Hikers, cyclists and householders want to do small repairs and open food and drink away from the toolbox. They need a folding multi-tool with pliers that goes in a trouser pocket and is carried all day. It must grip, cut wire, cut cord and food, file, clean nails, open cans and bottles, and drive slotted and cross-head screws.

It meets rain, sweat and grit, from -10 to 40 °C, and gets little care. It is often dropped in grass, so it should be easy to see. Bare fingers must be able to get each implement out. Pushing a driver into a screw must not fold it.

We plan 200,000 a year at a factory cost of about €9.

| Need | Target or limit |
|---|---|
| Closed size | at most 82 x 38 x 20 mm |
| Mass | at most 130 g |
| Pliers' nose | at least 28 mm beyond the joint, opening at least 12 mm |
| Grip at the nose | at least 300 N from a 150 N squeeze |
| Squeeze at the handles' ends | 150 N, no lasting bend |
| Wire cutter | 1.5 mm soft steel wire |
| Plain knife | at least 33 mm beyond the handle |
| Load on the middle of a blade's edge, or an opener's point | 50 N |
| Push on the knife's back at its tip before it folds | at least 2.5 N |
| Force to lift an implement | at most 12 N |
| Life | 5,000 openings of the pliers |
| Slotted screws | tips 3/16, 1/8 and 3/32 in wide |
| Cross-head screws | PH1, ISO 8764 |
| Bottles | 26 mm crown cap, 6 mm high |
| Cans | lid 4.8 mm below the rim, seam about 3 mm high |

# The design

## What the squeeze does

The pliers set the loads. With the nose 32.5 mm ahead of the joint and the hand 78 mm behind it, 150 N gives 150 x 78 / 32.5 = 360 N at the nose. In the middle of a cutter 9.45 mm from the joint, it gives 1.24 kN. A 1.5 mm soft steel wire needs about 1.77 mm² x 350 MPa = 620 N, or half of that squeeze.

## Fitting 110 mm of pliers into a pocket

The working length is 32.5 + 13 + 65 = 110.5 mm, so the pliers must fold too. Each handle turns on the tang of one jaw and folds back over the jaws.

| Choice | Taken | Alternative | Why it loses |
|---|---|---|---|
| Pliers | handles fold over the jaws | rigid pliers, implements folding | 82 mm less a 28 mm nose leaves a 54 mm lever: 150 x 54 / 28 = 289 N, under 300 |
| Implements' place | round and behind the folded jaws | beside the jaws | four implements 6.0, jaws 5.0, washers 1.2, covers 5.6 and pivot heads 2.6 make 20.4 mm, over 20 |
| Pliers' stop | tongue of the handle's own floor | separate spring strip | 400,000 more strips a year, against the €9 aim |
| Implement spring | one whole leaf per handle | leaf slit into fingers | a 1.5 mm finger of an 8.5 mm leaf holds the knife's tip with about 0.5 N, not 2.5 |

The long blades lie against the walls, and the jaws pass between them. The short tools lie deep in the channel, behind the jaws' backs. Closed, the tool is 73.6 x 33.8 x 17.8 mm over the pivot heads.

## One strip as catch, drag and stop

The handle is a channel of 1.2 mm steel, 9.6 mm inside. Its floor runs on as a tongue 6 mm wide, which presses on the tang's rim. Folded, the tongue's end sits below a 0.35 mm step and keeps the tool shut. During the swing a 4.47 mm round lifts it 0.47 mm off its 4 mm seat. After 162 degrees it drops on a flat and butts against a shoulder, undercut 5 degrees so that thrust seats it.

The thrust is 150 x 65 / 4.6 = 2.1 kN, or about 290 MPa over 6 x 1.2 mm. The tongue is straight up to its root, so the thrust hardly bends it there. At the root it turns 9.5 degrees into the floor and does bend; see the weak spots.

The pivot barrel takes the same force. Inside the tang it bends with up to 1.05 kN x 4.15 mm = 4.4 N m. Where its thread ends, 4.0 N m still gives about 830 MPa, so it is hardened. The notch at the thread's end isn't in that sum and has to be worked out.

## Keeping implements open and shut

Every implement has the same cam: a closed flat, a round heel, an open flat and a step. The leaf presses with 40 to 50 N (estimate). At an arm of 3 mm, 45 N gives 135 N mm, or 3.0 N at the knife's tip, 45 mm out. There is no lock; the brief's 2.5 N doesn't ask for one.

A 50 N cut at 27 mm puts 50 x 27 / 5.1 = 265 N into the leaf's end. The leaf carries it to a 3.5 mm pin through both walls.

Drivers swing 190 degrees. Their axis then runs near the middle of the folded tool's butt, where the hand pushes. It passes 1.3 mm to the stop side of the pivot, so the push seats them.

## Drag that survives plastic in the clamp

The grips' 0.6 mm webs lie in the pivots' clamp, and nylon swells and creeps. Each pivot therefore clamps against a disc spring: 33 N at the implements, 135 N at the tang. The screws set the drag. A grip may grow 0.5 mm between its pivots in damp heat (estimate); a slot at the tang pivot leaves 0.65 mm each way.

## Materials and processes

Rain and sweat call for stainless steel throughout the works. Aluminium scales save about 12 g against steel (some 2,300 mm³) and take a bright orange finish that shows in grass.

| Piece | Material | Process and what it asks |
|---|---|---|
| Jaws | 420 | investment cast, reamed, hardened, ground; one casting for both halves, round inside corners |
| Jaw rivet | 304 | cold headed, set in assembly |
| Jaw spring | 304 | coiled from 0.4 mm wire |
| Channel | 420, 48 HRC | progressive die, polished; one thickness, bends of 1.5 t |
| Leaf spring | 420, 48 HRC | progressive die; wide bends and a curled eye |
| Knives | 420, 54 HRC | blanked, nail groove cut, hardened, ground |
| File | 420, 54 HRC | blanked, teeth milled, hardened |
| Openers, small driver | 420, 50 to 52 HRC | blanked, hardened, tips ground; flat outlines |
| Cross driver | 420, 50 HRC | metal injection moulded |
| Barrel | 420, 45 HRC | cold headed, drilled, tapped, hardened |
| Screw, spacer | 304 | cold formed |
| Scale | aluminium 5052-H32 | blanked, tumbled, anodised; one shape for both hands |
| Grips | PA6 | injection moulded in two hands, flat back |

Bought: stainless dowels 3.5 x 12 mm, DIN 988 shims of 0.5 and 0.3 mm, and DIN 2093 disc springs.

## Building it one handle at a time

1. Lay the jaws together, set the rivet and squeeze in the coil spring.
2. For each handle, stack scale, grip and channel; add the leaf and its pin.
3. Hold the leaf back and slide washers and implements in one by one over a guide pin. Push the barrel through.
4. Add the second grip and scale, and drive the end screw. The handle is now shut and can be carried.
5. Put each tang with its spacers, shim and disc spring between the walls; add barrel and screw.
6. Set the drag, with thread locker on all four screws. Oil and try every joint.

## Check against the brief

| Target | Verdict |
|---|---|
| Closed size | met: 73.6 x 33.8 x 17.8 mm |
| Mass | 110 to 120 g by estimate; to be weighed |
| Nose | met: 32.5 mm, opening 2 x 32.5 x sin 12° = 13.5 mm |
| Grip | met by lever: 360 N, less friction |
| 150 N squeeze | to be tested, see below |
| Wire | to be tested; 91 N by sum at the cutter's outer end |
| Knife's reach | met: 37.7 mm |
| 50 N on an implement | to be tested; the leaf's curl is estimated to yield at 125 N on the blade |
| Folding push | 3.0 N by sum, 2.7 N at the leaf's lowest force; to be tested |
| Lifting force | to be tested; estimated 6 to 9 N, but about 12 N at the short lugs of the cross driver and can opener, whose closed flats need an arm under 2 mm |
| 5,000 openings | to be tested; the tongue's estimate is 18,000 at worst tolerance |
| Slotted tips | met: 4.76, 3.18 and 2.38 mm |
| PH1, caps, cans | to be tested on real ones |
| Nail cleaning | by the file's tip, about 0.8 mm wide; to be tried |
| Sweat, grit, -10 to 40 °C | not shown; hardened 420 in sweat, grit in the pivots and drops in the cold are to be tested |
| €9 | not costed; served by the tongue in the channel, the shared jaw casting and the reversible scale |

Weak spots, open until mended or agreed with the buyer:

- At 150 N the tongue's root is estimated at 1,140 MPa and the jaws' worst notches at up to 1,390, against a yield near 1,400. The jaws may last about 15,000 such squeezes, but their notches need larger rounds to stay clear of a lasting bend.
- Cutting close to the joint at full squeeze shears the rivet's tail at about 180 MPa. That is above annealed 304's yield in shear, so it relies on hardening from cold forming. The tail must be thicker, or its wire have a proven yield above 180 / 0.577 = 312 MPa.
- The two knives and the file open 166 degrees and so stand 14 degrees off their handle's line.
- While one implement swings it lifts the whole leaf, and its neighbours are held only by drag. If they stray in trials, the disc spring must press harder.
- A nail gets only about 0.9 mm under the small driver's lug. Bare fingers must lift it, so the lip has to be raised.

design.py (build123d, millimetres) builds the pieces and their assembly, and ends with product, the parts list, where each made piece names the folder of its shop programs. Its other words: bodies: what moves as one, the first standing still; joins: how the copies of a body hold; joints: a tree, each at 0 in the pose drawn; stops: copies that meet at the end of a range; followers: pushed along until they touch; springs: their two ends; order: each copy with the way it comes from, and how far; show: about six seconds of the product at work; limbs: a latch, tab or flap that bends as part of its piece; yearly: how many are made in a year; spec: the ratings, loads, sizes and flows of such a product.

FILE: design.py
from math import cos, hypot, radians, sin, tan

from build123d import *


# Handle. Origin on the tang pivot, x along the floor, y outward, z = 0 midway between the walls.
END_PIVOT = (60.5, -3)
PIVOTS = [(0, 0), END_PIVOT]
HOLE, PLAY = 4, 0.1
SHEET, INSIDE, BACK = 1.2, 9.6, 8
BEND_R = 1.5 * SHEET
FLOOR_FROM, FLOOR_TO, FLOOR_W = 16.7, 39.5, INSIDE - 2 * BEND_R
WALL_TOP = BACK - SHEET - BEND_R
ROOT_R, ROOT_L, RELIEF = 1.8, 2.8, 1.5  # the slots beside the tongue end in a full round; a notch ends each bend at the back
TONGUE_TIP, RAMP = -0.5, 9.5  # cut free of the walls, the tongue runs straight across the scallop to bear the stop's thrust
LEAF_T, LEAF_W, LEAF_R, LEAF_DIP, LEAF_CLIMB = 1.2, 8.5, 8, 1.1, 12  # it climbs out from under the floor's end
LEAF_SLOPE = 17  # flat enough that the stop's thrust doesn't lift it
PIN_X, PIN_D, PIN_L, PIN_HOLE, EYE, LEAF_RISE = 13.3, 3.5, 12, 3.6, 300, 1  # the leaf's tail and its pin lie beyond the knife's point
UNDERCUT = 5  # the stop faces lean over the ends of tongue and leaf, so that thrust seats them
SCALE_T, WEB, PROUD, SWOOSH_DEPTH = 1, 0.6, 0.4, 0.4
GRIP_HOLE, GRIP_SLOT = 4.2, 5.2  # the grip is fixed at the end pivot; a slot at the tang pivot lets the nylon swell and shrink

# Outlines are runs of points; each run goes on from the end of the one before.
NOSE = [(-4, 4.9), (-5.1, 3.7), (-6, 1.7), (-6.7, -1.5), (-6.2, -3.8), (-4.9, -5.4), (-3, -6.5), (0, -7.1), (4.7, -7.4)]
OVAL = [(8, -5.6), (12.5, -4.8), (17, -5.7), (20, -7.3)]
GAP = [(23, -6.4), (28, -6), (36, -6.5), (45, -7.9), (53, -9.25)]
TOE = (58, -8.8)
TAIL = [(61, -8.2), (64, -6.7), (66, -4.8), (66.9, -2), (66, 1), (64, 2.9), (61, 4.4), (56, 5.9), (50, 7.2), (45, 7.85), (FLOOR_TO, BACK)]
HORN, HEEL = (15.3, BACK), (-2.4, 5.3)
SCALLOP = [(12.5, 6.5), (9, 5.2), (5, 4.7), (1, 4.8), HEEL]
WAIST = [(6, -5.3), (8, -3.2), (12, -1.2), (17, -0.7), (22, -1), (28, -2.3), (35.4, -4.6)]
LOBE = [(38, -1.8), (41, -0.1), (44.5, 0.6), (48, 0), (52, -1.8), (56, -5.6), TOE]
CRESCENT = [(13.8, 5.5), (10, 2.9), (6, 2.1), (2.5, 2.5), (0, 3.5), HEEL]
PAD_ENDS = [((44, 4.1), 1.4, 90, 180), ((56.2, 0.8), 2.35, -130, 205)]  # centre, radius, start, sweep
SWOOSH = [[(48.7, -4.1), (53.8, -10)], [(56.3, -10)], [(50, -3), (43.2, -0.1)]]
GATES, GATE_HOLE = [(43, -3.5), PAD_ENDS[1][0]], 2.5  # on the grip's back, under lobe and pad; their stubs stand free in holes of the wall
DISHES = [[(12.4, -17, 12), (12.4, -12, 9)], [(31, -66.5, 60), (33, -46.8, 42)], [(3, 26, 21), (3, 26, 22.5)]]  # the grip's chamfers: x, y, radius at foot and crest

# Pivots
HEAD_D, HEAD_H, HEAD_R, SOCKET_DEPTH, POINT = 6, 1.3, 0.45, 1.2, 0.3
THREAD, PITCH, SCREW_L = 2.5, 0.45, 5  # M2.5 below a shoulder that backs the socket and centres the scale
BODY = INSIDE + 2 * (SHEET + WEB + SCALE_T)
TAKE_UP = 0.3  # between barrel and shoulder: against a disc spring the screw sets the drag, 120 N mm on a handle and 30 on an implement
BARREL_L, TAP_DRILL, DRILL_DEPTH, TAP_DEPTH = BODY - SCALE_T - TAKE_UP, 2.05, 6.5, 5
MOUTH_D, MOUTH_DEPTH = 2.6, 0.7  # the barrel's counterbore clears the screw's plain shank over the whole take-up
SHIM, THIN_SHIM, WASHER_D, SPACER_D = 0.5, 0.3, 8, 7
DISC_BORE, PACK_DISC, TANG_DISC = 4.2, (0.2, 0.3, 0.45), (0.4, 0.5, 0.6)  # DIN 2093 C 8 and A 8: thickness, fitted and free height; 33 N and 135 N

# Layout
PIVOT_Y, TILT, RIVET_X, MID = 7.4, 2, 13, HEAD_H + BODY / 2
HANDLE_SWING, AJAR, JAW_OPEN = 162, 2.5, 24  # folded, each jaw stands AJAR off the centre line
BLADE_SWING = 166
DRIVER_SWING = 190  # past straight: a push from the butt seats a driver on its stop

# Jaws: two halves from one casting. Origin on the rivet, x toward the tip, drawn shut.
JAW_T, JAW_L, TIP_T = 5, 32.5, 2.4
JAW_BACK = [(JAW_L, -1.3), (20, -4.6), (10, -6.9)]
DISC_R, RECESS_R, FOOT_R, HEEL_R, HEEL_ANGLE = 6.2, 6.8, 0.5, 7.5, 72  # the heel stops the opening
CROTCH_R, GULLET_R = 0.6, 0.4  # the inside corners that a squeeze pulls open are cast round
HEEL_RELIEF = 0.35  # clears the round in the other half's throat
JAW_HOLE, SINK_D = 4.5, 6
TAIL_D, TAIL_SINK_D, JAW_PLAY, END_PLAY = 3.5, 5, 0.05, 0.03  # the rivet's tail in the lower jaw, and the upper jaw's play on its shoulder
TANG = Vector(-RIVET_X, PIVOT_Y).rotate(Axis.Z, AJAR)
TANG_FLAT, TANG_HALF, SHOULDER, STOP_AT, DIP = 4, 2, 5.5, TONGUE_TIP - 0.05, 0.3  # the open flat's corner sets the tang's round, and so the tongue's lift
CATCH, CATCH_H = 40, 0.35  # folded, the tongue's end lies on a ramp below a step, which draws the handle shut
CUTTER_FROM, CUTTER_TO, CUTTER_LAP, CUTTER_RELIEF, CUTTER_ANGLE = 7.4, 11.5, 0.6, 1.3, 55  # the bevel begins clear of the lap joint's step
COARSE_PITCH, COARSE_CRESTS, FINE_PITCH, FINE_DEPTH, FINE_TEETH = 1.4, (1.4, 1.6, 1.5, 1.2, 0.7), 0.8, 0.3, 16
SPRING_X, SPRING_L, SPRING_D, SPRING_WIRE, POCKET_D = 4, 10, 3, 0.4, 3.4

# Implements. Origin on the pivot, x toward the tip, y toward the spine; closed, they lie along the handle.
CAM_FLAT, CAM_SHUT, CAM_OPEN, KICK, STEP = 4.5, 2, 3, 8, 1.4  # the leaf's arms that hold them shut and open, and off the floor
SPINE, EDGE, PLUNGE, RICASSO = 4.9, -2.8, 10.3, (9, -3.9)
BLADE_T, TOOL_T, CROSS_T, TOOL_L, SPUR_TO = 1.5, 2, 4, 27, 6
BELLY_FROM, BELLY_R, BELLY_ANGLE = 27, 50, 21
GRIND, LAND, HONE = 6, 0.4, 20
NICK_X, NICK_Y, NICK_DEPTH, NICK_R, NICK_LEAN = 22, 4, 0.55, 42, 25
SAW_L, SAW_GRIND, SAW_HONE, SAW_PITCH, SAW_R, SAW_TEETH, SAW_NICK_X = 37, 12, 25, 2.8, 2.5, 8, 25
FILE_FROM, FILE_PITCH, FILE_SKEW, FILE_TEETH = 13, 0.8, 20, 26
FILE_DEPTH, FILE_CLEARANCE, FILE_RAKE = 0.3, 20, -6
LUG_TOP, LUG_LIP, LUG_REACH = 5.7, 0.9, 1.6  # a fingernail hooks under it, at the walls' rim
SIDE_LUG, MIDDLE_LUG = 19.5, 14.5  # neighbours' lugs are staggered
SMALL_T, SMALL_RISE = 1, 0.7  # the small driver's lug passes beside the jaw's nose, and its lip stands over the serrated knife's spine
CORNER_R, ROUNDED = 0.4, (7, 22)  # corners are rounded over this stretch
TIP_Y, TIP_LEAN, TIP_ANGLE, FLANK = -2.5, 8, 8, 1.5  # open, a driver's axis runs to the middle of the butt
BOTTLE_TIP, CAN_TIP, SMALL_TIP = (4.76, 0.8), (3.18, 0.5), (2.38, 0.4)  # 3/16, 1/8 and 3/32 inch flat tips: width, thickness
BOTTLE_HOOK = [(11, -7.4), (14.5, -7.4), (14.5, -6.5), (12.3, -5.9), (12, -2), (14, 0), (19, -0.4)]
CAN_HOOK = [(11, -7.4), (15.5, -7.4), (18.5, -5.2), (15.5, -5.2), (15.5, -2.2), (16.7, -1), (21.3, -1.2)]
CAN_POINT, CAN_ANGLE = (22.5, -7.6), 35
FLUTE = [(0, 0.25), (-4, 0.55), (-9, 1.4)]  # place along the cross tip, half a wing's thickness

ON_FLOOR = (Align.CENTER, Align.CENTER, Align.MIN)


def turned(x, y, angle):
    return Vector(x, y).rotate(Axis.Z, angle)


def outline(*runs):
    with BuildSketch() as sketch:
        with BuildLine():
            for before, run in zip((runs[-1], *runs), runs):
                (Spline if len(run) > 1 else Line)(before[-1], *run)
        make_face()
    return sketch.sketch


def wall_outline():
    return outline(NOSE, OVAL, GAP, [TOE], TAIL, [HORN], SCALLOP)


def pad_outline():
    with BuildSketch() as sketch:
        with BuildLine():
            ends = [CenterArc(*end) for end in PAD_ENDS]
            for a, b in (ends, ends[::-1]):
                Spline(a @ 1, b @ 0, tangents=(a % 1, b % 0))
        make_face()
    return sketch.sketch


def scale_outline():
    return outline(NOSE, WAIST, LOBE, TAIL, [HORN], CRESCENT) - pad_outline()


FLOOR_Y, TONGUE_Y = BACK - SHEET / 2, TANG_FLAT + SHEET / 2
TONGUE = [Vector(FLOOR_TO, FLOOR_Y), Vector((FLOOR_Y * cos(radians(RAMP)) - TONGUE_Y) / sin(radians(RAMP)), FLOOR_Y), turned(TONGUE_TIP, TONGUE_Y, RAMP)]
SEAT = Vector(FLOOR_TO, WALL_TOP + (BEND_R**2 - (LEAF_W - FLOOR_W) ** 2 / 4) ** 0.5 - LEAF_T / 2)  # the leaf's edges bear in the channel's bends, which centre it
LEAF_TIP, EYE_R = Vector(END_PIVOT) + turned(CAM_SHUT, CAM_FLAT + LEAF_T / 2, -LEAF_SLOPE), (PIN_HOLE + LEAF_T) / 2
LEAF = [SEAT + turned(along, 0, LEAF_RISE) for along in (PIN_X - FLOOR_TO, LEAF_DIP)]
LEAF += [Axis(LEAF[1], turned(1, 0, LEAF_CLIMB)).intersect(Axis(LEAF_TIP, turned(1, 0, -LEAF_SLOPE))), LEAF_TIP]
PIN = LEAF[0] + turned(0, -EYE_R, LEAF_RISE)


def channel_wall():
    with BuildSketch() as wall:
        add(wall_outline())
        with Locations((FLOOR_FROM, WALL_TOP), (0, WALL_TOP + ROOT_R)):  # the bend, and room for the punch beside the tongue
            Rectangle(FLOOR_TO - FLOOR_FROM, BACK, align=Align.MIN, mode=Mode.SUBTRACT)
        with Locations((FLOOR_FROM, WALL_TOP + ROOT_R)):
            Circle(ROOT_R, mode=Mode.SUBTRACT)
        with Locations((FLOOR_TO + RELIEF / 2, BACK)):
            SlotOverall(2 * (BACK - WALL_TOP + RELIEF), RELIEF, rotation=90, mode=Mode.SUBTRACT)
        with Locations(PIVOTS):
            Circle(HOLE / 2, mode=Mode.SUBTRACT)
        with Locations(PIN):
            Circle(PIN_HOLE / 2, mode=Mode.SUBTRACT)
        with Locations(GATES):
            Circle(GATE_HOLE / 2, mode=Mode.SUBTRACT)
    return wall.sketch


def make_channel():
    wall = channel_wall()
    with BuildPart() as channel:
        with BuildSketch(Plane.YZ.offset(FLOOR_FROM)):
            with Locations((WALL_TOP - BEND_R, 0)):
                RectangleRounded(2 * (2 * BEND_R + SHEET), INSIDE + 2 * SHEET, BEND_R + SHEET)
                RectangleRounded(4 * BEND_R, INSIDE, BEND_R, mode=Mode.SUBTRACT)
            split(bisect_by=Plane.YZ.offset(WALL_TOP))
        extrude(amount=FLOOR_TO - FLOOR_FROM)
        for side in (1, -1):  # the slot's round end, wrapped round the bend
            for r in (BEND_R / 2, BEND_R + 2 * SHEET):
                with BuildSketch(Plane((FLOOR_FROM, WALL_TOP, side * FLOOR_W / 2), x_dir=(1, 0, 0), z_dir=(0, 1, side)).offset(r)):
                    Ellipse(ROOT_L, 1.03 * r)
            loft(ruled=True, mode=Mode.SUBTRACT)
        with BuildSketch(Plane.XY.offset(INSIDE / 2), Plane.XY.offset(-INSIDE / 2 - SHEET)):
            add(wall)
        extrude(amount=SHEET, dir=(0, 0, 1))
        with BuildSketch():
            with BuildLine():
                FilletPolyline(TONGUE, radius=BEND_R + SHEET / 2)
            trace(line_width=SHEET)
        extrude(amount=FLOOR_W / 2, both=True)
    return channel.part


def make_leaf_spring():
    """Hooked on its pin, it bears on the end of the floor and presses on the implements' cams."""
    with BuildPart() as leaf:
        with BuildSketch():
            with BuildLine():
                CenterArc(PIN, EYE_R, 90 + LEAF_RISE, EYE)
                FilletPolyline(LEAF, radius=LEAF_R + LEAF_T / 2)
            trace(line_width=LEAF_T)
        extrude(amount=LEAF_W / 2, both=True)
    return leaf.part


def make_pin():  # a dowel, flush with the walls and shut in by the grips
    with BuildPart() as pin:
        Cylinder(PIN_D / 2, PIN_L, align=ON_FLOOR)
    return pin.part


def revolved(*points):
    with BuildPart() as body:
        with BuildSketch(Plane.XZ):
            Polygon(*points, align=None)
        revolve()
    return body.part


def scale_blank():
    with BuildPart() as plate:
        with BuildSketch() as face:
            add(scale_outline())
            fillet(face.face().outer_wire().vertices().filter_by(lambda v: abs(v.X - FLOOR_TO) > 1), 0.6)
            with Locations(PIVOTS):
                Circle(HOLE / 2, mode=Mode.SUBTRACT)
        extrude(amount=SCALE_T, dir=(0, 0, 1))
    return plate.part


def make_scale():
    with BuildPart() as plate:
        add(scale_blank())
        fillet([e for face in plate.faces().filter_by(Axis.Z) for e in face.outer_wire().edges()], 0.3)
    return plate.part


def grip(hand):
    """A web clamped between wall and scale, from which the inner grip, the pad and the crescent rise toward hand * z."""
    top, up = WEB + SCALE_T + PROUD, (0, 0, hand)
    web, room, swoosh = wall_outline(), offset(scale_outline(), 0.1).face().to_splines(), outline(*SWOOSH)
    with BuildPart() as part:
        extrude(web, top, dir=up)
        extrude(Pos(Z=hand * WEB) * room, top, dir=up, mode=Mode.SUBTRACT)
        fillet(part.faces().group_by(Axis((0, 0, 0), up))[-1].sort_by(Axis.X)[-1].edges(), 0.35)
        for dish in DISHES:
            for (x, y, r), z in zip(dish, (WEB + 0.1, top + 0.1)):
                with BuildSketch(Plane((x, y, hand * z))):
                    Circle(r)
            loft(mode=Mode.SUBTRACT)
        extrude(Pos(Z=hand * (top - SWOOSH_DEPTH)) * swoosh, top, dir=up, mode=Mode.SUBTRACT)
        with BuildSketch():
            SlotOverall(GRIP_SLOT, GRIP_HOLE)
            with Locations(END_PIVOT):
                Circle(GRIP_HOLE / 2)
        extrude(amount=WEB, dir=up, mode=Mode.SUBTRACT)
    return part.part


def make_left_grip():
    return grip(1)


def make_right_grip():
    return grip(-1)


def socket():
    """ISO 10664 hexalobular socket, size 10."""
    with BuildSketch() as star:
        Circle(2.8 / 2)
        with PolarLocations(2.05 / 2 + 0.6, 6):
            Circle(0.6, mode=Mode.SUBTRACT)
        fillet(star.vertices(), 0.15)
    return star.sketch


def headed(*steps):
    """Origin under the head, shank toward -z; each step is a diameter and its length from the head."""
    star = socket()
    with BuildPart() as pin:
        Cylinder(HEAD_D / 2, HEAD_H, align=ON_FLOOR)
        fillet(pin.edges().sort_by(Axis.Z)[-1], HEAD_R)
        for diameter, length in steps:
            with Locations((0, 0, -length)):
                Cylinder(diameter / 2, length, align=ON_FLOOR)
        chamfer(pin.edges().sort_by(Axis.Z)[0], POINT)
        extrude(Pos(0, 0, HEAD_H) * star, -SOCKET_DEPTH, mode=Mode.SUBTRACT)
    return pin.part


def make_screw():
    return headed((HOLE - PLAY, SCALE_T), (THREAD, SCREW_L))


def make_barrel():
    with BuildPart() as barrel:
        add(headed((HOLE - PLAY, BARREL_L)))
        with Locations(Plane((0, 0, -BARREL_L), z_dir=(0, 0, -1))):
            CounterBoreHole(TAP_DRILL / 2, THREAD / 2, TAP_DEPTH, DRILL_DEPTH)
            Hole(MOUTH_D / 2, MOUTH_DEPTH)
    return barrel.part


def ring(outer, inner, height):
    with BuildPart() as part:
        Cylinder(outer / 2, height, align=ON_FLOOR)
        Hole(inner / 2)
    return part.part


SPACER_T = (INSIDE - SHIM - JAW_T - TANG_DISC[1]) / 2


def make_spacer():
    return ring(SPACER_D, HOLE, SPACER_T)


def make_shim():
    return ring(WASHER_D, HOLE, SHIM)  # DIN 988


def make_thin_shim():
    return ring(WASHER_D, HOLE, THIN_SHIM)  # DIN 988


def disc_spring(thickness, fitted):
    """As fitted; its rim bears on the upper wall at z = 0, its bore's edge on the stack."""
    return revolved((WASHER_D / 2, 0), (DISC_BORE / 2, thickness - fitted), (DISC_BORE / 2, -fitted), (WASHER_D / 2, -thickness))


def make_pack_spring():
    return disc_spring(*PACK_DISC[:2])


def make_tang_spring():
    return disc_spring(*TANG_DISC[:2])


def make_jaw_spring():
    return ring(SPRING_D, SPRING_D - 2 * SPRING_WIRE, SPRING_L)


RIVET_R, RIVET_HEAD_R = (JAW_HOLE - JAW_PLAY) / 2, SINK_D / 2 - END_PLAY
RIVET_HEAD = [(0, JAW_T / 2), (RIVET_HEAD_R, JAW_T / 2), (RIVET_R, JAW_T / 2 - RIVET_HEAD_R + RIVET_R), (RIVET_R, 0)]


def make_jaw_rivet():
    """Its shoulder stands on the lower jaw, in which its tail is set; the upper jaw turns on the shoulder, under the head."""
    return revolved(*RIVET_HEAD, (TAIL_D / 2, 0), (TAIL_D / 2, (TAIL_SINK_D - TAIL_D - JAW_T) / 2), (TAIL_SINK_D / 2, -JAW_T / 2), (0, -JAW_T / 2))


def jaw_outline():
    shut = TILT + AJAR + RAMP
    opened = shut + HANDLE_SWING
    rim = lambda points, angle: [TANG + turned(x, y, angle) for x, y, *_ in points]
    radius, crest = hypot(TANG_FLAT, TANG_HALF), TANG_FLAT + CATCH_H
    ramp = [(TONGUE_TIP - (y - TANG_FLAT) / tan(radians(CATCH)), y) for y in (TANG_FLAT - DIP, crest)]
    catch = rim([*ramp, (-((radius**2 - crest**2) ** 0.5), crest)], shut)
    face = [Vector(STOP_AT, TANG_FLAT + SHEET) + turned(0, y - TANG_FLAT - SHEET, -UNDERCUT) for y in (TANG_FLAT - DIP, SHOULDER)]
    stop = rim([(TANG_HALF, TANG_FLAT), (DIP, TANG_FLAT), *face], opened)
    teeth = [(CUTTER_TO, CUTTER_LAP), (CUTTER_TO, -CUTTER_RELIEF)]
    for i, crest in enumerate(COARSE_CRESTS):
        x = CUTTER_TO + COARSE_PITCH * (i + 1)
        teeth += [(x - COARSE_PITCH / 2, -crest - 0.6), (x, -crest)]
    teeth.append((x + COARSE_PITCH / 2, -1))
    gullets, crotches = teeth[2::2], [(DISC_R, CUTTER_LAP), turned(DISC_R, 0, HEEL_ANGLE + JAW_OPEN)]
    teeth += [(JAW_L - FINE_PITCH * i / 2, -FINE_DEPTH * (i % 2)) for i in range(2 * FINE_TEETH, -1, -1)]
    heel, throat = turned(HEEL_R, 0, -HEEL_ANGLE), turned(HEEL_R, 0, HEEL_ANGLE + JAW_OPEN)
    with BuildSketch() as sketch:
        with BuildLine():  # nose
            Polyline(heel, (0, 0), (0, CUTTER_LAP), *teeth, JAW_BACK[0])
            Spline(*JAW_BACK, heel)
        make_face()
        with BuildLine():  # tang: the catch, the round, the open flat and the stop shoulder
            Polyline(catch)
            RadiusArc(catch[-1], stop[0], -radius)
            Polyline(*stop, (-4, 1.6), (0, 0), throat)
            Spline(throat, (-3, 7.5), (-7, 8.7), (-11, 10.1), catch[0])
        make_face()
        with Locations(turned(DISC_R + HEEL_RELIEF, 0, -HEEL_ANGLE)):
            Circle(HEEL_RELIEF, mode=Mode.SUBTRACT)
        Circle(DISC_R)
        for corners, size in (([(-DISC_R, 2)], 0.8), (crotches, CROTCH_R), (gullets, GULLET_R)):
            fillet([sketch.vertices().sort_by_distance(corner)[0] for corner in corners], size)
    return sketch.sketch


def bevel(edge, z, angle):
    """What a wheel takes off along a straight edge; the metal lies to its left, and a negative angle grinds the underside."""
    start, along = Vector(edge[0]) + (0, 0, z), Vector(edge[1]) - Vector(edge[0])
    rise = JAW_T if angle > 0 else -JAW_T
    with BuildPart() as wedge:
        with BuildSketch(Plane(start, x_dir=along.rotate(Axis.Z, 90), z_dir=along)):
            Polygon((0, 0), (rise / tan(radians(angle)), rise), (-1, rise), (-1, 0), align=None)
        extrude(amount=along.length, dir=along)
    return wedge.part


CUTTER_EDGE = [(CUTTER_TO, CUTTER_LAP), (CUTTER_FROM, CUTTER_LAP)]
POCKET = Rot(0, 0, AJAR) * Pos(SPRING_X - RIVET_X, SPRING_L / 2) * Rot(90, 0, 0)


def jaw_body(stock=0):
    """The casting, with stock on its joint face."""
    plan = jaw_outline()
    with BuildPart() as recess:
        with BuildSketch(Plane.XY.offset(stock)):
            Circle(RECESS_R)
            with Locations((0, -CUTTER_RELIEF)):
                Rectangle(CUTTER_TO + 2 * FOOT_R, 3 * CUTTER_RELIEF, align=Align.MIN)
        extrude(amount=JAW_T)
        fillet(recess.edges().group_by(Axis.Z)[0], FOOT_R)
    with BuildPart() as body:
        extrude(plan, JAW_T / 2, both=True)
        with BuildSketch(Plane.XZ):
            Polygon((RECESS_R, JAW_T / 2), (JAW_L, TIP_T / 2), (JAW_L, JAW_T / 2), align=None)
            mirror(about=Plane.XZ)
        extrude(amount=2 * HEEL_R, both=True, mode=Mode.SUBTRACT)
        add(recess.part, mode=Mode.SUBTRACT)
    return body.part


def jaw(hole, sink):
    with BuildPart() as half:
        add(jaw_body())
        add(bevel(CUTTER_EDGE, -0.05, -CUTTER_ANGLE), mode=Mode.SUBTRACT)
        with Locations(Plane((0, 0, -JAW_T / 2), z_dir=(0, 0, -1))):
            CounterSinkHole(hole / 2, sink / 2, JAW_T, 90)
        with Locations(TANG):
            Hole(HOLE / 2)
        with Locations(POCKET):
            Cylinder(POCKET_D / 2, SPRING_L / 2, align=ON_FLOOR, mode=Mode.SUBTRACT)
    return half.part


def make_jaw():
    return jaw(TAIL_D, TAIL_SINK_D)


def make_upper_jaw():
    return jaw(JAW_HOLE, SINK_D)

def implement(thickness, swing, *runs, radius=0):
    """The cam base that all implements share, with a blade that runs from the kick round to the spine; a list is a polyline, a pair an arc."""
    shut = 180 - LEAF_SLOPE
    opened, lean = shut - swing, tan(radians(UNDERCUT))
    step = [turned(CAM_SHUT + lean * (LEAF_T - y), CAM_FLAT + y, opened) for y in (STEP, 0)]
    heel, toe, kick = turned(-CAM_OPEN, CAM_FLAT, opened), turned(CAM_SHUT, CAM_FLAT, shut), turned(-KICK, CAM_FLAT, shut)
    with BuildPart() as tool:
        with BuildSketch() as plan:
            with BuildLine():
                Polyline(runs[-1][-1], *step, heel)
                RadiusArc(heel, toe, -(heel.length + toe.length) / 2)
                for before, run in zip(([toe], [kick], *runs), ([kick], *runs)):
                    (ThreePointArc if isinstance(run, tuple) else Polyline)(before[-1], *run)
            make_face()
            if radius:
                fillet(plan.vertices().filter_by_position(Axis.X, *ROUNDED), radius)
            Circle(HOLE / 2, mode=Mode.SUBTRACT)
        extrude(amount=thickness, dir=(0, 0, 1))
    return tool.part


def lug(x, rise=0):
    """Its outline, from the foot of its hollow over the lip and down the back."""
    top = LUG_TOP + rise
    return [(x - LUG_REACH, LUG_TOP - 3.2), (x - LUG_REACH, top - 1.3), (x, top - LUG_LIP), (x, top), (x - 2.8, top), (x - 4.2, LUG_TOP - 1.35)]


def nick(x):
    """The nail groove: a leaning vee, swept along a wide arc."""
    with BuildPart() as groove:
        with BuildSketch(Plane.YZ):
            Polygon((0, 0), (2, 2), (-2, 2), align=None)
        revolve(axis=Axis((0, 0, NICK_R), (0, 1, 0)))
    return Pos(x, NICK_Y, BLADE_T - NICK_DEPTH) * Rot(NICK_LEAN, 0, 0) * groove.part


def belly(angle):
    return Vector(BELLY_FROM, EDGE + BELLY_R) + turned(0, -BELLY_R, angle)


def knife_blank():
    return implement(BLADE_T, BLADE_SWING, [RICASSO, (PLUNGE, EDGE), belly(0)], (belly(BELLY_ANGLE / 2), belly(BELLY_ANGLE)), ((36, 3.8), (25, SPINE)), [(SPUR_TO, SPINE)])


def make_knife():
    hone = (LAND / 2) / (tan(radians(HONE)) - tan(radians(GRIND)))
    with BuildPart() as knife:
        add(knife_blank())
        with BuildLine() as edge:
            Line((PLUNGE, EDGE), belly(0))
            JernArc(belly(0), (1, 0), BELLY_R, BELLY_ANGLE + 4)
        for side in (1, -1):
            with BuildSketch(Plane((PLUNGE, EDGE, BLADE_T / 2), x_dir=(0, 1, 0), z_dir=(1, 0, 0))):
                section = [(-0.5, 0.02), (0.05, 0.02), (hone, hone * tan(radians(HONE))), (7, LAND / 2 + 7 * tan(radians(GRIND))), (-0.5, BLADE_T)]
                Polygon([(d, side * z) for d, z in section], align=None)
            sweep(path=edge.line, mode=Mode.SUBTRACT)
        add(nick(NICK_X), mode=Mode.SUBTRACT)
    return knife.part


SAW_RISE = (SAW_R**2 - SAW_PITCH**2 / 4) ** 0.5
SAW_CENTRES = [(SAW_L - SAW_PITCH * (i + 0.5), EDGE - SAW_RISE) for i in reversed(range(SAW_TEETH))]
SAW_EDGE = [(PLUNGE, EDGE), (SAW_L + 1, EDGE)]


def serrated_blank():
    scallops = [((x, y + SAW_R), (x + SAW_PITCH / 2, EDGE)) for x, y in SAW_CENTRES]
    return implement(BLADE_T, BLADE_SWING, [RICASSO, (PLUNGE, EDGE), (SAW_L - SAW_TEETH * SAW_PITCH, EDGE)], *scallops, ((35, 2.4), (30, SPINE)), [(SPUR_TO, SPINE)])


def make_serrated_knife():
    with BuildPart() as knife:
        add(serrated_blank())
        add([bevel(SAW_EDGE, LAND, SAW_GRIND), nick(SAW_NICK_X)], mode=Mode.SUBTRACT)
        with Locations([(x, y, 0.02) for x, y in SAW_CENTRES]):
            Cone(SAW_R - 0.02, SAW_R + BLADE_T / tan(radians(SAW_HONE)), BLADE_T, align=ON_FLOOR, mode=Mode.SUBTRACT)
    return knife.part


FILE_ROOTS = [Vector(FILE_FROM + i * FILE_PITCH / cos(radians(FILE_SKEW)), 0, BLADE_T - FILE_DEPTH) for i in range(FILE_TEETH)]


def file_blank():
    return implement(BLADE_T, BLADE_SWING, [RICASSO, (31, RICASSO[1])], ((36, -2.4), (39, 1)), [(38.5, 1.6)], ((35, 1.5), (32, 2.5)), lug(SIDE_LUG), radius=CORNER_R)


def make_file():
    with BuildPart() as file:
        add(file_blank())
        for root in FILE_ROOTS:
            with BuildSketch(Plane(root, x_dir=turned(1, 0, FILE_SKEW), z_dir=turned(0, -1, FILE_SKEW))):
                Polygon((0, 0), turned(2 * FILE_PITCH, 0, FILE_CLEARANCE), turned(0, FILE_PITCH, -FILE_RAKE), align=None)
            extrude(amount=2 * SPINE, both=True, mode=Mode.SUBTRACT)
    return file.part


def on_tip(back, across):
    return Vector(TOOL_L, TIP_Y) + turned(-back, across, -TIP_LEAN)


def tip_bevels(tip, thickness=TOOL_T):
    edge = [on_tip(0, -SPINE), on_tip(0, SPINE)]
    return [(edge, (thickness + side * tip[1]) / 2, side * TIP_ANGLE) for side in (1, -1)]


def driver_blank(tip, belly_points, back_points, thickness=TOOL_T):
    blade = [on_tip(back, side * tip[0] / 2) for back, side in ((FLANK, -1), (0, -1), (0, 1), (FLANK, 1))]
    return implement(thickness, DRIVER_SWING, [*belly_points, *blade, *back_points], radius=CORNER_R)


def bottle_blank():
    """The hook goes under the skirt of a 26 mm crown cap, 6 high."""
    return driver_blank(BOTTLE_TIP, BOTTLE_HOOK, [(21, 2.5), *lug(SIDE_LUG)])


def can_blank():
    """The hook goes under a can's seam; the point reaches a lid 4.8 below the rim."""
    return driver_blank(CAN_TIP, [*CAN_HOOK, CAN_POINT], [(21.3, 1.2), (16, 2.5), *lug(MIDDLE_LUG)])


def small_blank():
    return driver_blank(SMALL_TIP, [RICASSO], [(SIDE_LUG - LUG_REACH, 0.5), *lug(SIDE_LUG, SMALL_RISE)[1:]], SMALL_T)


def ground(blank, bevels):
    with BuildPart() as tool:
        add(blank)
        add([bevel(*b) for b in bevels], mode=Mode.SUBTRACT)
    return tool.part


CAN_BEVELS = [*tip_bevels(CAN_TIP), ([CAN_POINT, on_tip(FLANK, -CAN_TIP[0] / 2)], 0.1, CAN_ANGLE)]


def make_bottle_opener():
    return ground(bottle_blank(), tip_bevels(BOTTLE_TIP))


def make_can_opener():
    return ground(can_blank(), CAN_BEVELS)


def make_small_driver():
    return ground(small_blank(), tip_bevels(SMALL_TIP, SMALL_T))


def make_cross_driver():
    # ISO 8764 cross tip, size PH1, with plain vee flutes
    r, root = CROSS_T / 2 - 0.1, 14.5
    base = implement(CROSS_T, DRIVER_SWING, [RICASSO, (root, -3.2), (root, 2.5), *lug(MIDDLE_LUG)], radius=CORNER_R)
    shank = revolved((0, 0), (1.27 / 2, 0), (r, -2.5), (r, root - TOOL_L - 1), (0, root - TOOL_L - 1))
    with BuildPart() as flute:
        for z, wing in FLUTE:
            with BuildSketch(Plane((wing, wing, z))):
                Rectangle(r, r, align=Align.MIN)
        loft(ruled=True)
    with BuildPart() as blade:
        add(shank)
        with PolarLocations(0, 4):
            add(flute.part, mode=Mode.SUBTRACT)
    with BuildPart() as driver:
        add([base, Pos(TOOL_L, TIP_Y, CROSS_T / 2) * Rot(0, 0, -TIP_LEAN) * Rot(0, 90, 0) * blade.part])
    return driver.part


# Places
FAR = Pos(0, PIVOT_Y, MID) * Rot(0, 0, TILT)
NEAR = Pos(0, -PIVOT_Y, MID) * Rot(0, 0, -TILT) * Rot(180, 0, 0)
HANDLES = [FAR, NEAR]
JOINT = Pos(RIVET_X, 0, MID)
AXES = [(handle * Pos(pivot)).position for handle in HANDLES for pivot in PIVOTS]
FAR_PACK = {"Shim-1": SHIM, "Knife-1": BLADE_T, "Shim-2": SHIM, "Cross driver-1": CROSS_T, "Shim-3": SHIM, "Bottle opener-1": TOOL_T,
            "Thin shim-1": THIN_SHIM, "Pack spring-1": PACK_DISC[1]}  # each pack fills its channel from wall to wall
NEAR_PACK = {"Pack spring-2": PACK_DISC[1], "Thin shim-2": THIN_SHIM, "File-1": BLADE_T, "Thin shim-3": THIN_SHIM, "Can opener-1": TOOL_T, "Thin shim-4": THIN_SHIM,
             "Spacer-5": SPACER_T, "Small driver-1": SMALL_T, "Thin shim-5": THIN_SHIM, "Serrated knife-1": BLADE_T, "Thin shim-6": THIN_SHIM}
PACKED = {name: handle * Pos(*END_PIVOT, sum(list(pack.values())[:i]) - INSIDE / 2) * Rot(0, 0, 180)
          for handle, pack in zip(HANDLES, (FAR_PACK, NEAR_PACK)) for i, name in enumerate(pack)}


if __name__ == "__main__":
    channel, leaf, pin, plate, left, right = make_channel(), make_leaf_spring(), make_pin(), make_scale(), make_left_grip(), make_right_grip()
    screw, barrel, spacer, shim, thin_shim = make_screw(), make_barrel(), make_spacer(), make_shim(), make_thin_shim()
    pack_spring, tang_spring = make_pack_spring(), make_tang_spring()
    assembly = Compound(children=[
        JOINT * Rot(0, 0, -AJAR) * make_jaw(),  # Jaw-1
        JOINT * Rot(0, 0, AJAR) * Rot(180, 0, 0) * make_upper_jaw(),  # Upper jaw-1
        JOINT * make_jaw_rivet(),  # Jaw rivet-1
        Pos(SPRING_X, SPRING_L / 2, MID) * Rot(90, 0, 0) * make_jaw_spring(),  # Jaw spring-1
        *[h * channel for h in HANDLES],  # Channel
        *[h * leaf for h in HANDLES],  # Leaf spring
        *[h * Pos(PIN.X, PIN.Y, -PIN_L / 2) * pin for h in HANDLES],  # Pin
        *[h * Pos(0, 0, INSIDE / 2 + SHEET) * left for h in HANDLES],  # Left grip
        *[h * Pos(0, 0, -INSIDE / 2 - SHEET) * right for h in HANDLES],  # Right grip
        *[h * Pos(0, 0, z) * plate for h in HANDLES for z in (-BODY / 2, BODY / 2 - SCALE_T)],  # Scale
        *[Pos(p.X, p.Y, HEAD_H) * Rot(180, 0, 0) * barrel for p in AXES],  # Barrel
        *[Pos(p.X, p.Y, HEAD_H + BODY) * screw for p in AXES],  # Screw
        *[h * Pos(0, 0, z) * spacer for h in HANDLES for z in (-JAW_T / 2 - SPACER_T, JAW_T / 2)],  # Spacer
        PACKED["Spacer-5"] * spacer,  # Spacer-5
        *[place * shim for name, place in PACKED.items() if name.startswith("Shim")],  # Shim
        Pos(0, PIVOT_Y, MID - INSIDE / 2) * shim,  # Shim-4
        Pos(0, -PIVOT_Y, MID - INSIDE / 2) * shim,  # Shim-5
        *[place * thin_shim for name, place in PACKED.items() if name.startswith("Thin shim")],  # Thin shim
        *[Pos(p.X, p.Y, MID + INSIDE / 2) * tang_spring for p in AXES[::2]],  # Tang spring
        *[Pos(p.X, p.Y, MID + INSIDE / 2) * pack_spring for p in AXES[1::2]],  # Pack spring
        PACKED["Knife-1"] * Rot(0, 0, BLADE_SWING) * make_knife(),  # Knife-1
        PACKED["Cross driver-1"] * make_cross_driver(),  # Cross driver-1
        PACKED["Bottle opener-1"] * make_bottle_opener(),  # Bottle opener-1
        PACKED["File-1"] * make_file(),  # File-1
        PACKED["Can opener-1"] * make_can_opener(),  # Can opener-1
        PACKED["Small driver-1"] * make_small_driver(),  # Small driver-1
        PACKED["Serrated knife-1"] * make_serrated_knife(),  # Serrated knife-1
    ])


def made(name, material, finish="stainless steel", **more):
    return {name: {"folder": name.lower().replace(" ", "_"), "material": material, "finish": finish, **more}}


def bought_disc(series, thickness, fitted, free):
    return {"bought": f"DIN 2093 disc spring {series} {WASHER_D} x {DISC_BORE} x {thickness}, free height {free}, fitted at {fitted}",
            "material": "stainless spring steel 301", "finish": "stainless steel"}


def copies(name, *numbers):
    return [f"{name}-{n}" for n in numbers]


def point(place, *xyz):
    return list((place * Pos(*xyz)).position)


HARD, SOFT = "stainless steel 420", "stainless steel 304"
UP, DOWN = [0, 0, 1], [0, 0, -1]
JAWS = ["Jaw-1", "Upper jaw-1"]
SIDES = [("far", 1, FAR, UP, ["Knife", "Cross driver", "Bottle opener"], FAR_PACK),
         ("near", 2, NEAR, DOWN, ["File", "Can opener", "Small driver", "Serrated knife"], NEAR_PACK)]
BOTH_OPEN = {"far handle": HANDLE_SWING, "near handle": HANDLE_SWING}
bodies = {"far jaw": ["Jaw-1", "Jaw rivet-1", "Jaw spring-1"], "near jaw": ["Upper jaw-1"]}
joints = [{"name": "jaws", "type": "hinge", "on": "far jaw", "moves": "near jaw", "at": point(JOINT, 0, 0, 0), "axis": UP,
           "range": [-2 * AJAR, JAW_OPEN - 2 * AJAR], "after": BOTH_OPEN}]
stops = [{"joint": "jaws", "at": end, "between": JAWS} for end in joints[0]["range"]]
joins, limbs, followers = [["Jaw rivet-1", "Jaw-1", "stake"]], [], []
order = [{"put": ["Jaw-1"]}, {"put": ["Upper jaw-1"], "from": UP, "travel": 10}, {"put": ["Jaw rivet-1"], "from": UP, "travel": 10},
         {"put": ["Jaw spring-1"], "from": [-1, 0, 0], "travel": 12}]  # it is squeezed in with the jaws wide open
for side, n, place, axis, tools, pack in SIDES:
    handle, channel, leaf, pair = f"{side} handle", f"Channel-{n}", f"Leaf spring-{n}", (2 * n - 1, 2 * n)
    out, inward = list(place.y_axis.direction), list(-place.y_axis.direction)
    grips, scales = (["Right grip-1", "Left grip-1"], ["Scale-1", "Scale-2"]) if n == 1 else (["Left grip-2", "Right grip-2"], ["Scale-4", "Scale-3"])
    rings, tang_rings = [name for name in pack if name.split("-")[0] not in tools], [f"Shim-{n + 3}", f"Tang spring-{n}"]
    bodies[handle] = [channel, leaf, f"Pin-{n}", *grips, *scales, *rings, *tang_rings, *copies("Barrel", *pair), *copies("Screw", *pair), *copies("Spacer", *pair)]
    joins += [[f"Screw-{i}", f"Barrel-{i}", "glue"] for i in pair]  # thread locker
    joints.append({"name": handle, "type": "hinge", "on": f"{side} jaw", "moves": handle, "at": point(place, 0, 0, 0), "axis": axis,
                   "range": [0, HANDLE_SWING], "holds_by": [f"{side} tongue", JAWS[n - 1]]})  # the disc spring's drag holds it too
    stops += [{"joint": handle, "at": 0, "between": ["Channel-1", "Channel-2"]}, {"joint": handle, "at": HANDLE_SWING, "between": [f"{side} tongue", JAWS[n - 1]]}]
    for tool in tools:
        name, swing = tool.lower(), DRIVER_SWING if tool.endswith(("driver", "opener")) else BLADE_SWING
        shut = -swing if tool == "Knife" else 0
        bodies[name] = [f"{tool}-1"]
        joints.append({"name": name, "type": "hinge", "on": handle, "moves": name, "at": point(place, *END_PIVOT), "axis": axis,
                       "range": [shut, shut + swing], "after": {handle: HANDLE_SWING}, "holds_by": [f"{side} leaf", f"{tool}-1"]})  # the disc spring's drag holds it too
        stops += [{"joint": name, "at": end, "between": [f"{tool}-1", f"{side} leaf"]} for end in joints[-1]["range"]]
    limbs += [{"name": f"{side} tongue", "of": channel, "box": [[TONGUE[-1].X - 1, 0, -INSIDE / 2 + 1], [FLOOR_FROM - 0.1, BACK + 1, INSIDE / 2 - 1]],
               "at": point(place, FLOOR_FROM - 0.1, FLOOR_Y), "axis": [-v for v in axis], "range": [0, 1.7]},
              {"name": f"{side} leaf", "of": leaf, "box": [[FLOOR_TO, -BACK, -INSIDE], [LEAF_TIP.X + 1, BACK, INSIDE]],
               "at": point(place, *SEAT), "axis": axis, "range": [0, 2.4]}]  # the leaf bows all the way from its pin
    followers += [{"joint": f"{side} tongue", "between": [f"{side} tongue", JAWS[n - 1]], "toward": -1},
                  {"joint": f"{side} leaf", "between": [f"{side} leaf", *[f"{tool}-1" for tool in tools]], "toward": -1}]
    # With the leaf held back, the pack goes in from the lower wall up; a guide pin rises through each piece, and the barrel pushes it out
    stack = sorted(pack, key=lambda name: PACKED[name].position.Z)
    order += [{"group": handle, "steps": [
                  {"put": [scales[0]]}, {"put": [grips[0]], "from": UP, "travel": 5}, {"put": [channel], "from": UP, "travel": 5},
                  {"put": [leaf], "from": inward, "travel": 25}, {"put": [f"Pin-{n}"], "from": UP, "travel": 15},
                  *[{"put": [name], "from": inward, "travel": 25} for name in stack], {"put": [f"Barrel-{2 * n}"], "from": DOWN, "travel": 20},
                  {"put": [grips[1]], "from": UP, "travel": 5}, {"put": [scales[1]], "from": UP, "travel": 5}, {"put": [f"Screw-{2 * n}"], "from": UP, "travel": 8}]},
              {"put": [f"@{handle}"], "from": out, "travel": 25}, {"put": copies("Spacer", *pair), "from": [-1, 0, 0], "travel": 15},
              {"put": tang_rings, "from": [-1, 0, 0], "travel": 15},
              {"put": [f"Barrel-{2 * n - 1}"], "from": DOWN, "travel": 20}, {"put": [f"Screw-{2 * n - 1}"], "from": UP, "travel": 8}]

product = {
    "name": "Folding pliers multi-tool",
    "yearly": 200000,
    "pieces": {
        **made("Jaw", HARD), **made("Upper jaw", HARD), **made("Jaw rivet", SOFT, set=True), **made("Jaw spring", SOFT),
        **made("Channel", HARD, "polished stainless steel"), **made("Leaf spring", HARD, "dark grey steel"), "Pin": {"bought": f"ISO2338 {PIN_D}x{PIN_L}", "material": "stainless steel 303"},
        **made("Left grip", "PA6", "black plastic"), **made("Right grip", "PA6", "black plastic"),
        **made("Scale", "aluminium 5052-H32", "#ff4e08 anodised aluminium"), **made("Spacer", SOFT),
        **made("Barrel", HARD, threads=[{"male": False, "d": THREAD, "pitch": PITCH, "from": [0, 0, MOUTH_DEPTH - BARREL_L], "to": [0, 0, TAP_DEPTH - BARREL_L]}]),
        **made("Screw", SOFT, threads=[{"male": True, "d": THREAD, "pitch": PITCH, "from": [0, 0, -SCALE_T - PITCH], "to": [0, 0, -SCREW_L]}]),
        "Shim": {"bought": "DIN 988 shim washer 4 x 8 x 0.5", "material": SOFT, "finish": "stainless steel"},
        "Thin shim": {"bought": "DIN 988 shim washer 4 x 8 x 0.3", "material": SOFT, "finish": "stainless steel"},
        "Pack spring": bought_disc("C", *PACK_DISC), "Tang spring": bought_disc("A", *TANG_DISC),
        **made("Knife", HARD), **made("Serrated knife", HARD), **made("File", HARD), **made("Cross driver", HARD),
        **made("Bottle opener", HARD), **made("Can opener", HARD), **made("Small driver", HARD)},
    "bodies": bodies, "joins": joins, "joints": joints, "stops": stops, "limbs": limbs, "followers": followers,
    "springs": [{"copy": "Jaw spring-1", "from": ["far jaw", [SPRING_X, SPRING_L / 2, MID]], "to": ["near jaw", [SPRING_X, -SPRING_L / 2, MID]]}],
    "order": order,
    "spec": {"size": [None, 33, 17.7], "grams": 110, "loads": [{"joint": "far handle", "newtons": 150}, {"joint": "near handle", "newtons": 150}, {"joint": "knife", "newtons": 50}]},
    "show": [{"move": {"near handle": HANDLE_SWING}, "seconds": 1}, {"move": {"knife": -BLADE_SWING}, "seconds": 0.8},
             {"move": {"far handle": HANDLE_SWING}, "seconds": 1}, {"move": {"jaws": JAW_OPEN - 2 * AJAR}, "seconds": 0.6},
             {"move": {"jaws": -2 * AJAR}, "seconds": 0.6},
             {"move": {"jaws": 10, "knife": 0, "cross driver": 120, "bottle opener": 70,
                       "serrated knife": BLADE_SWING, "file": 130, "can opener": 90, "small driver": 50}, "seconds": 2}],
}
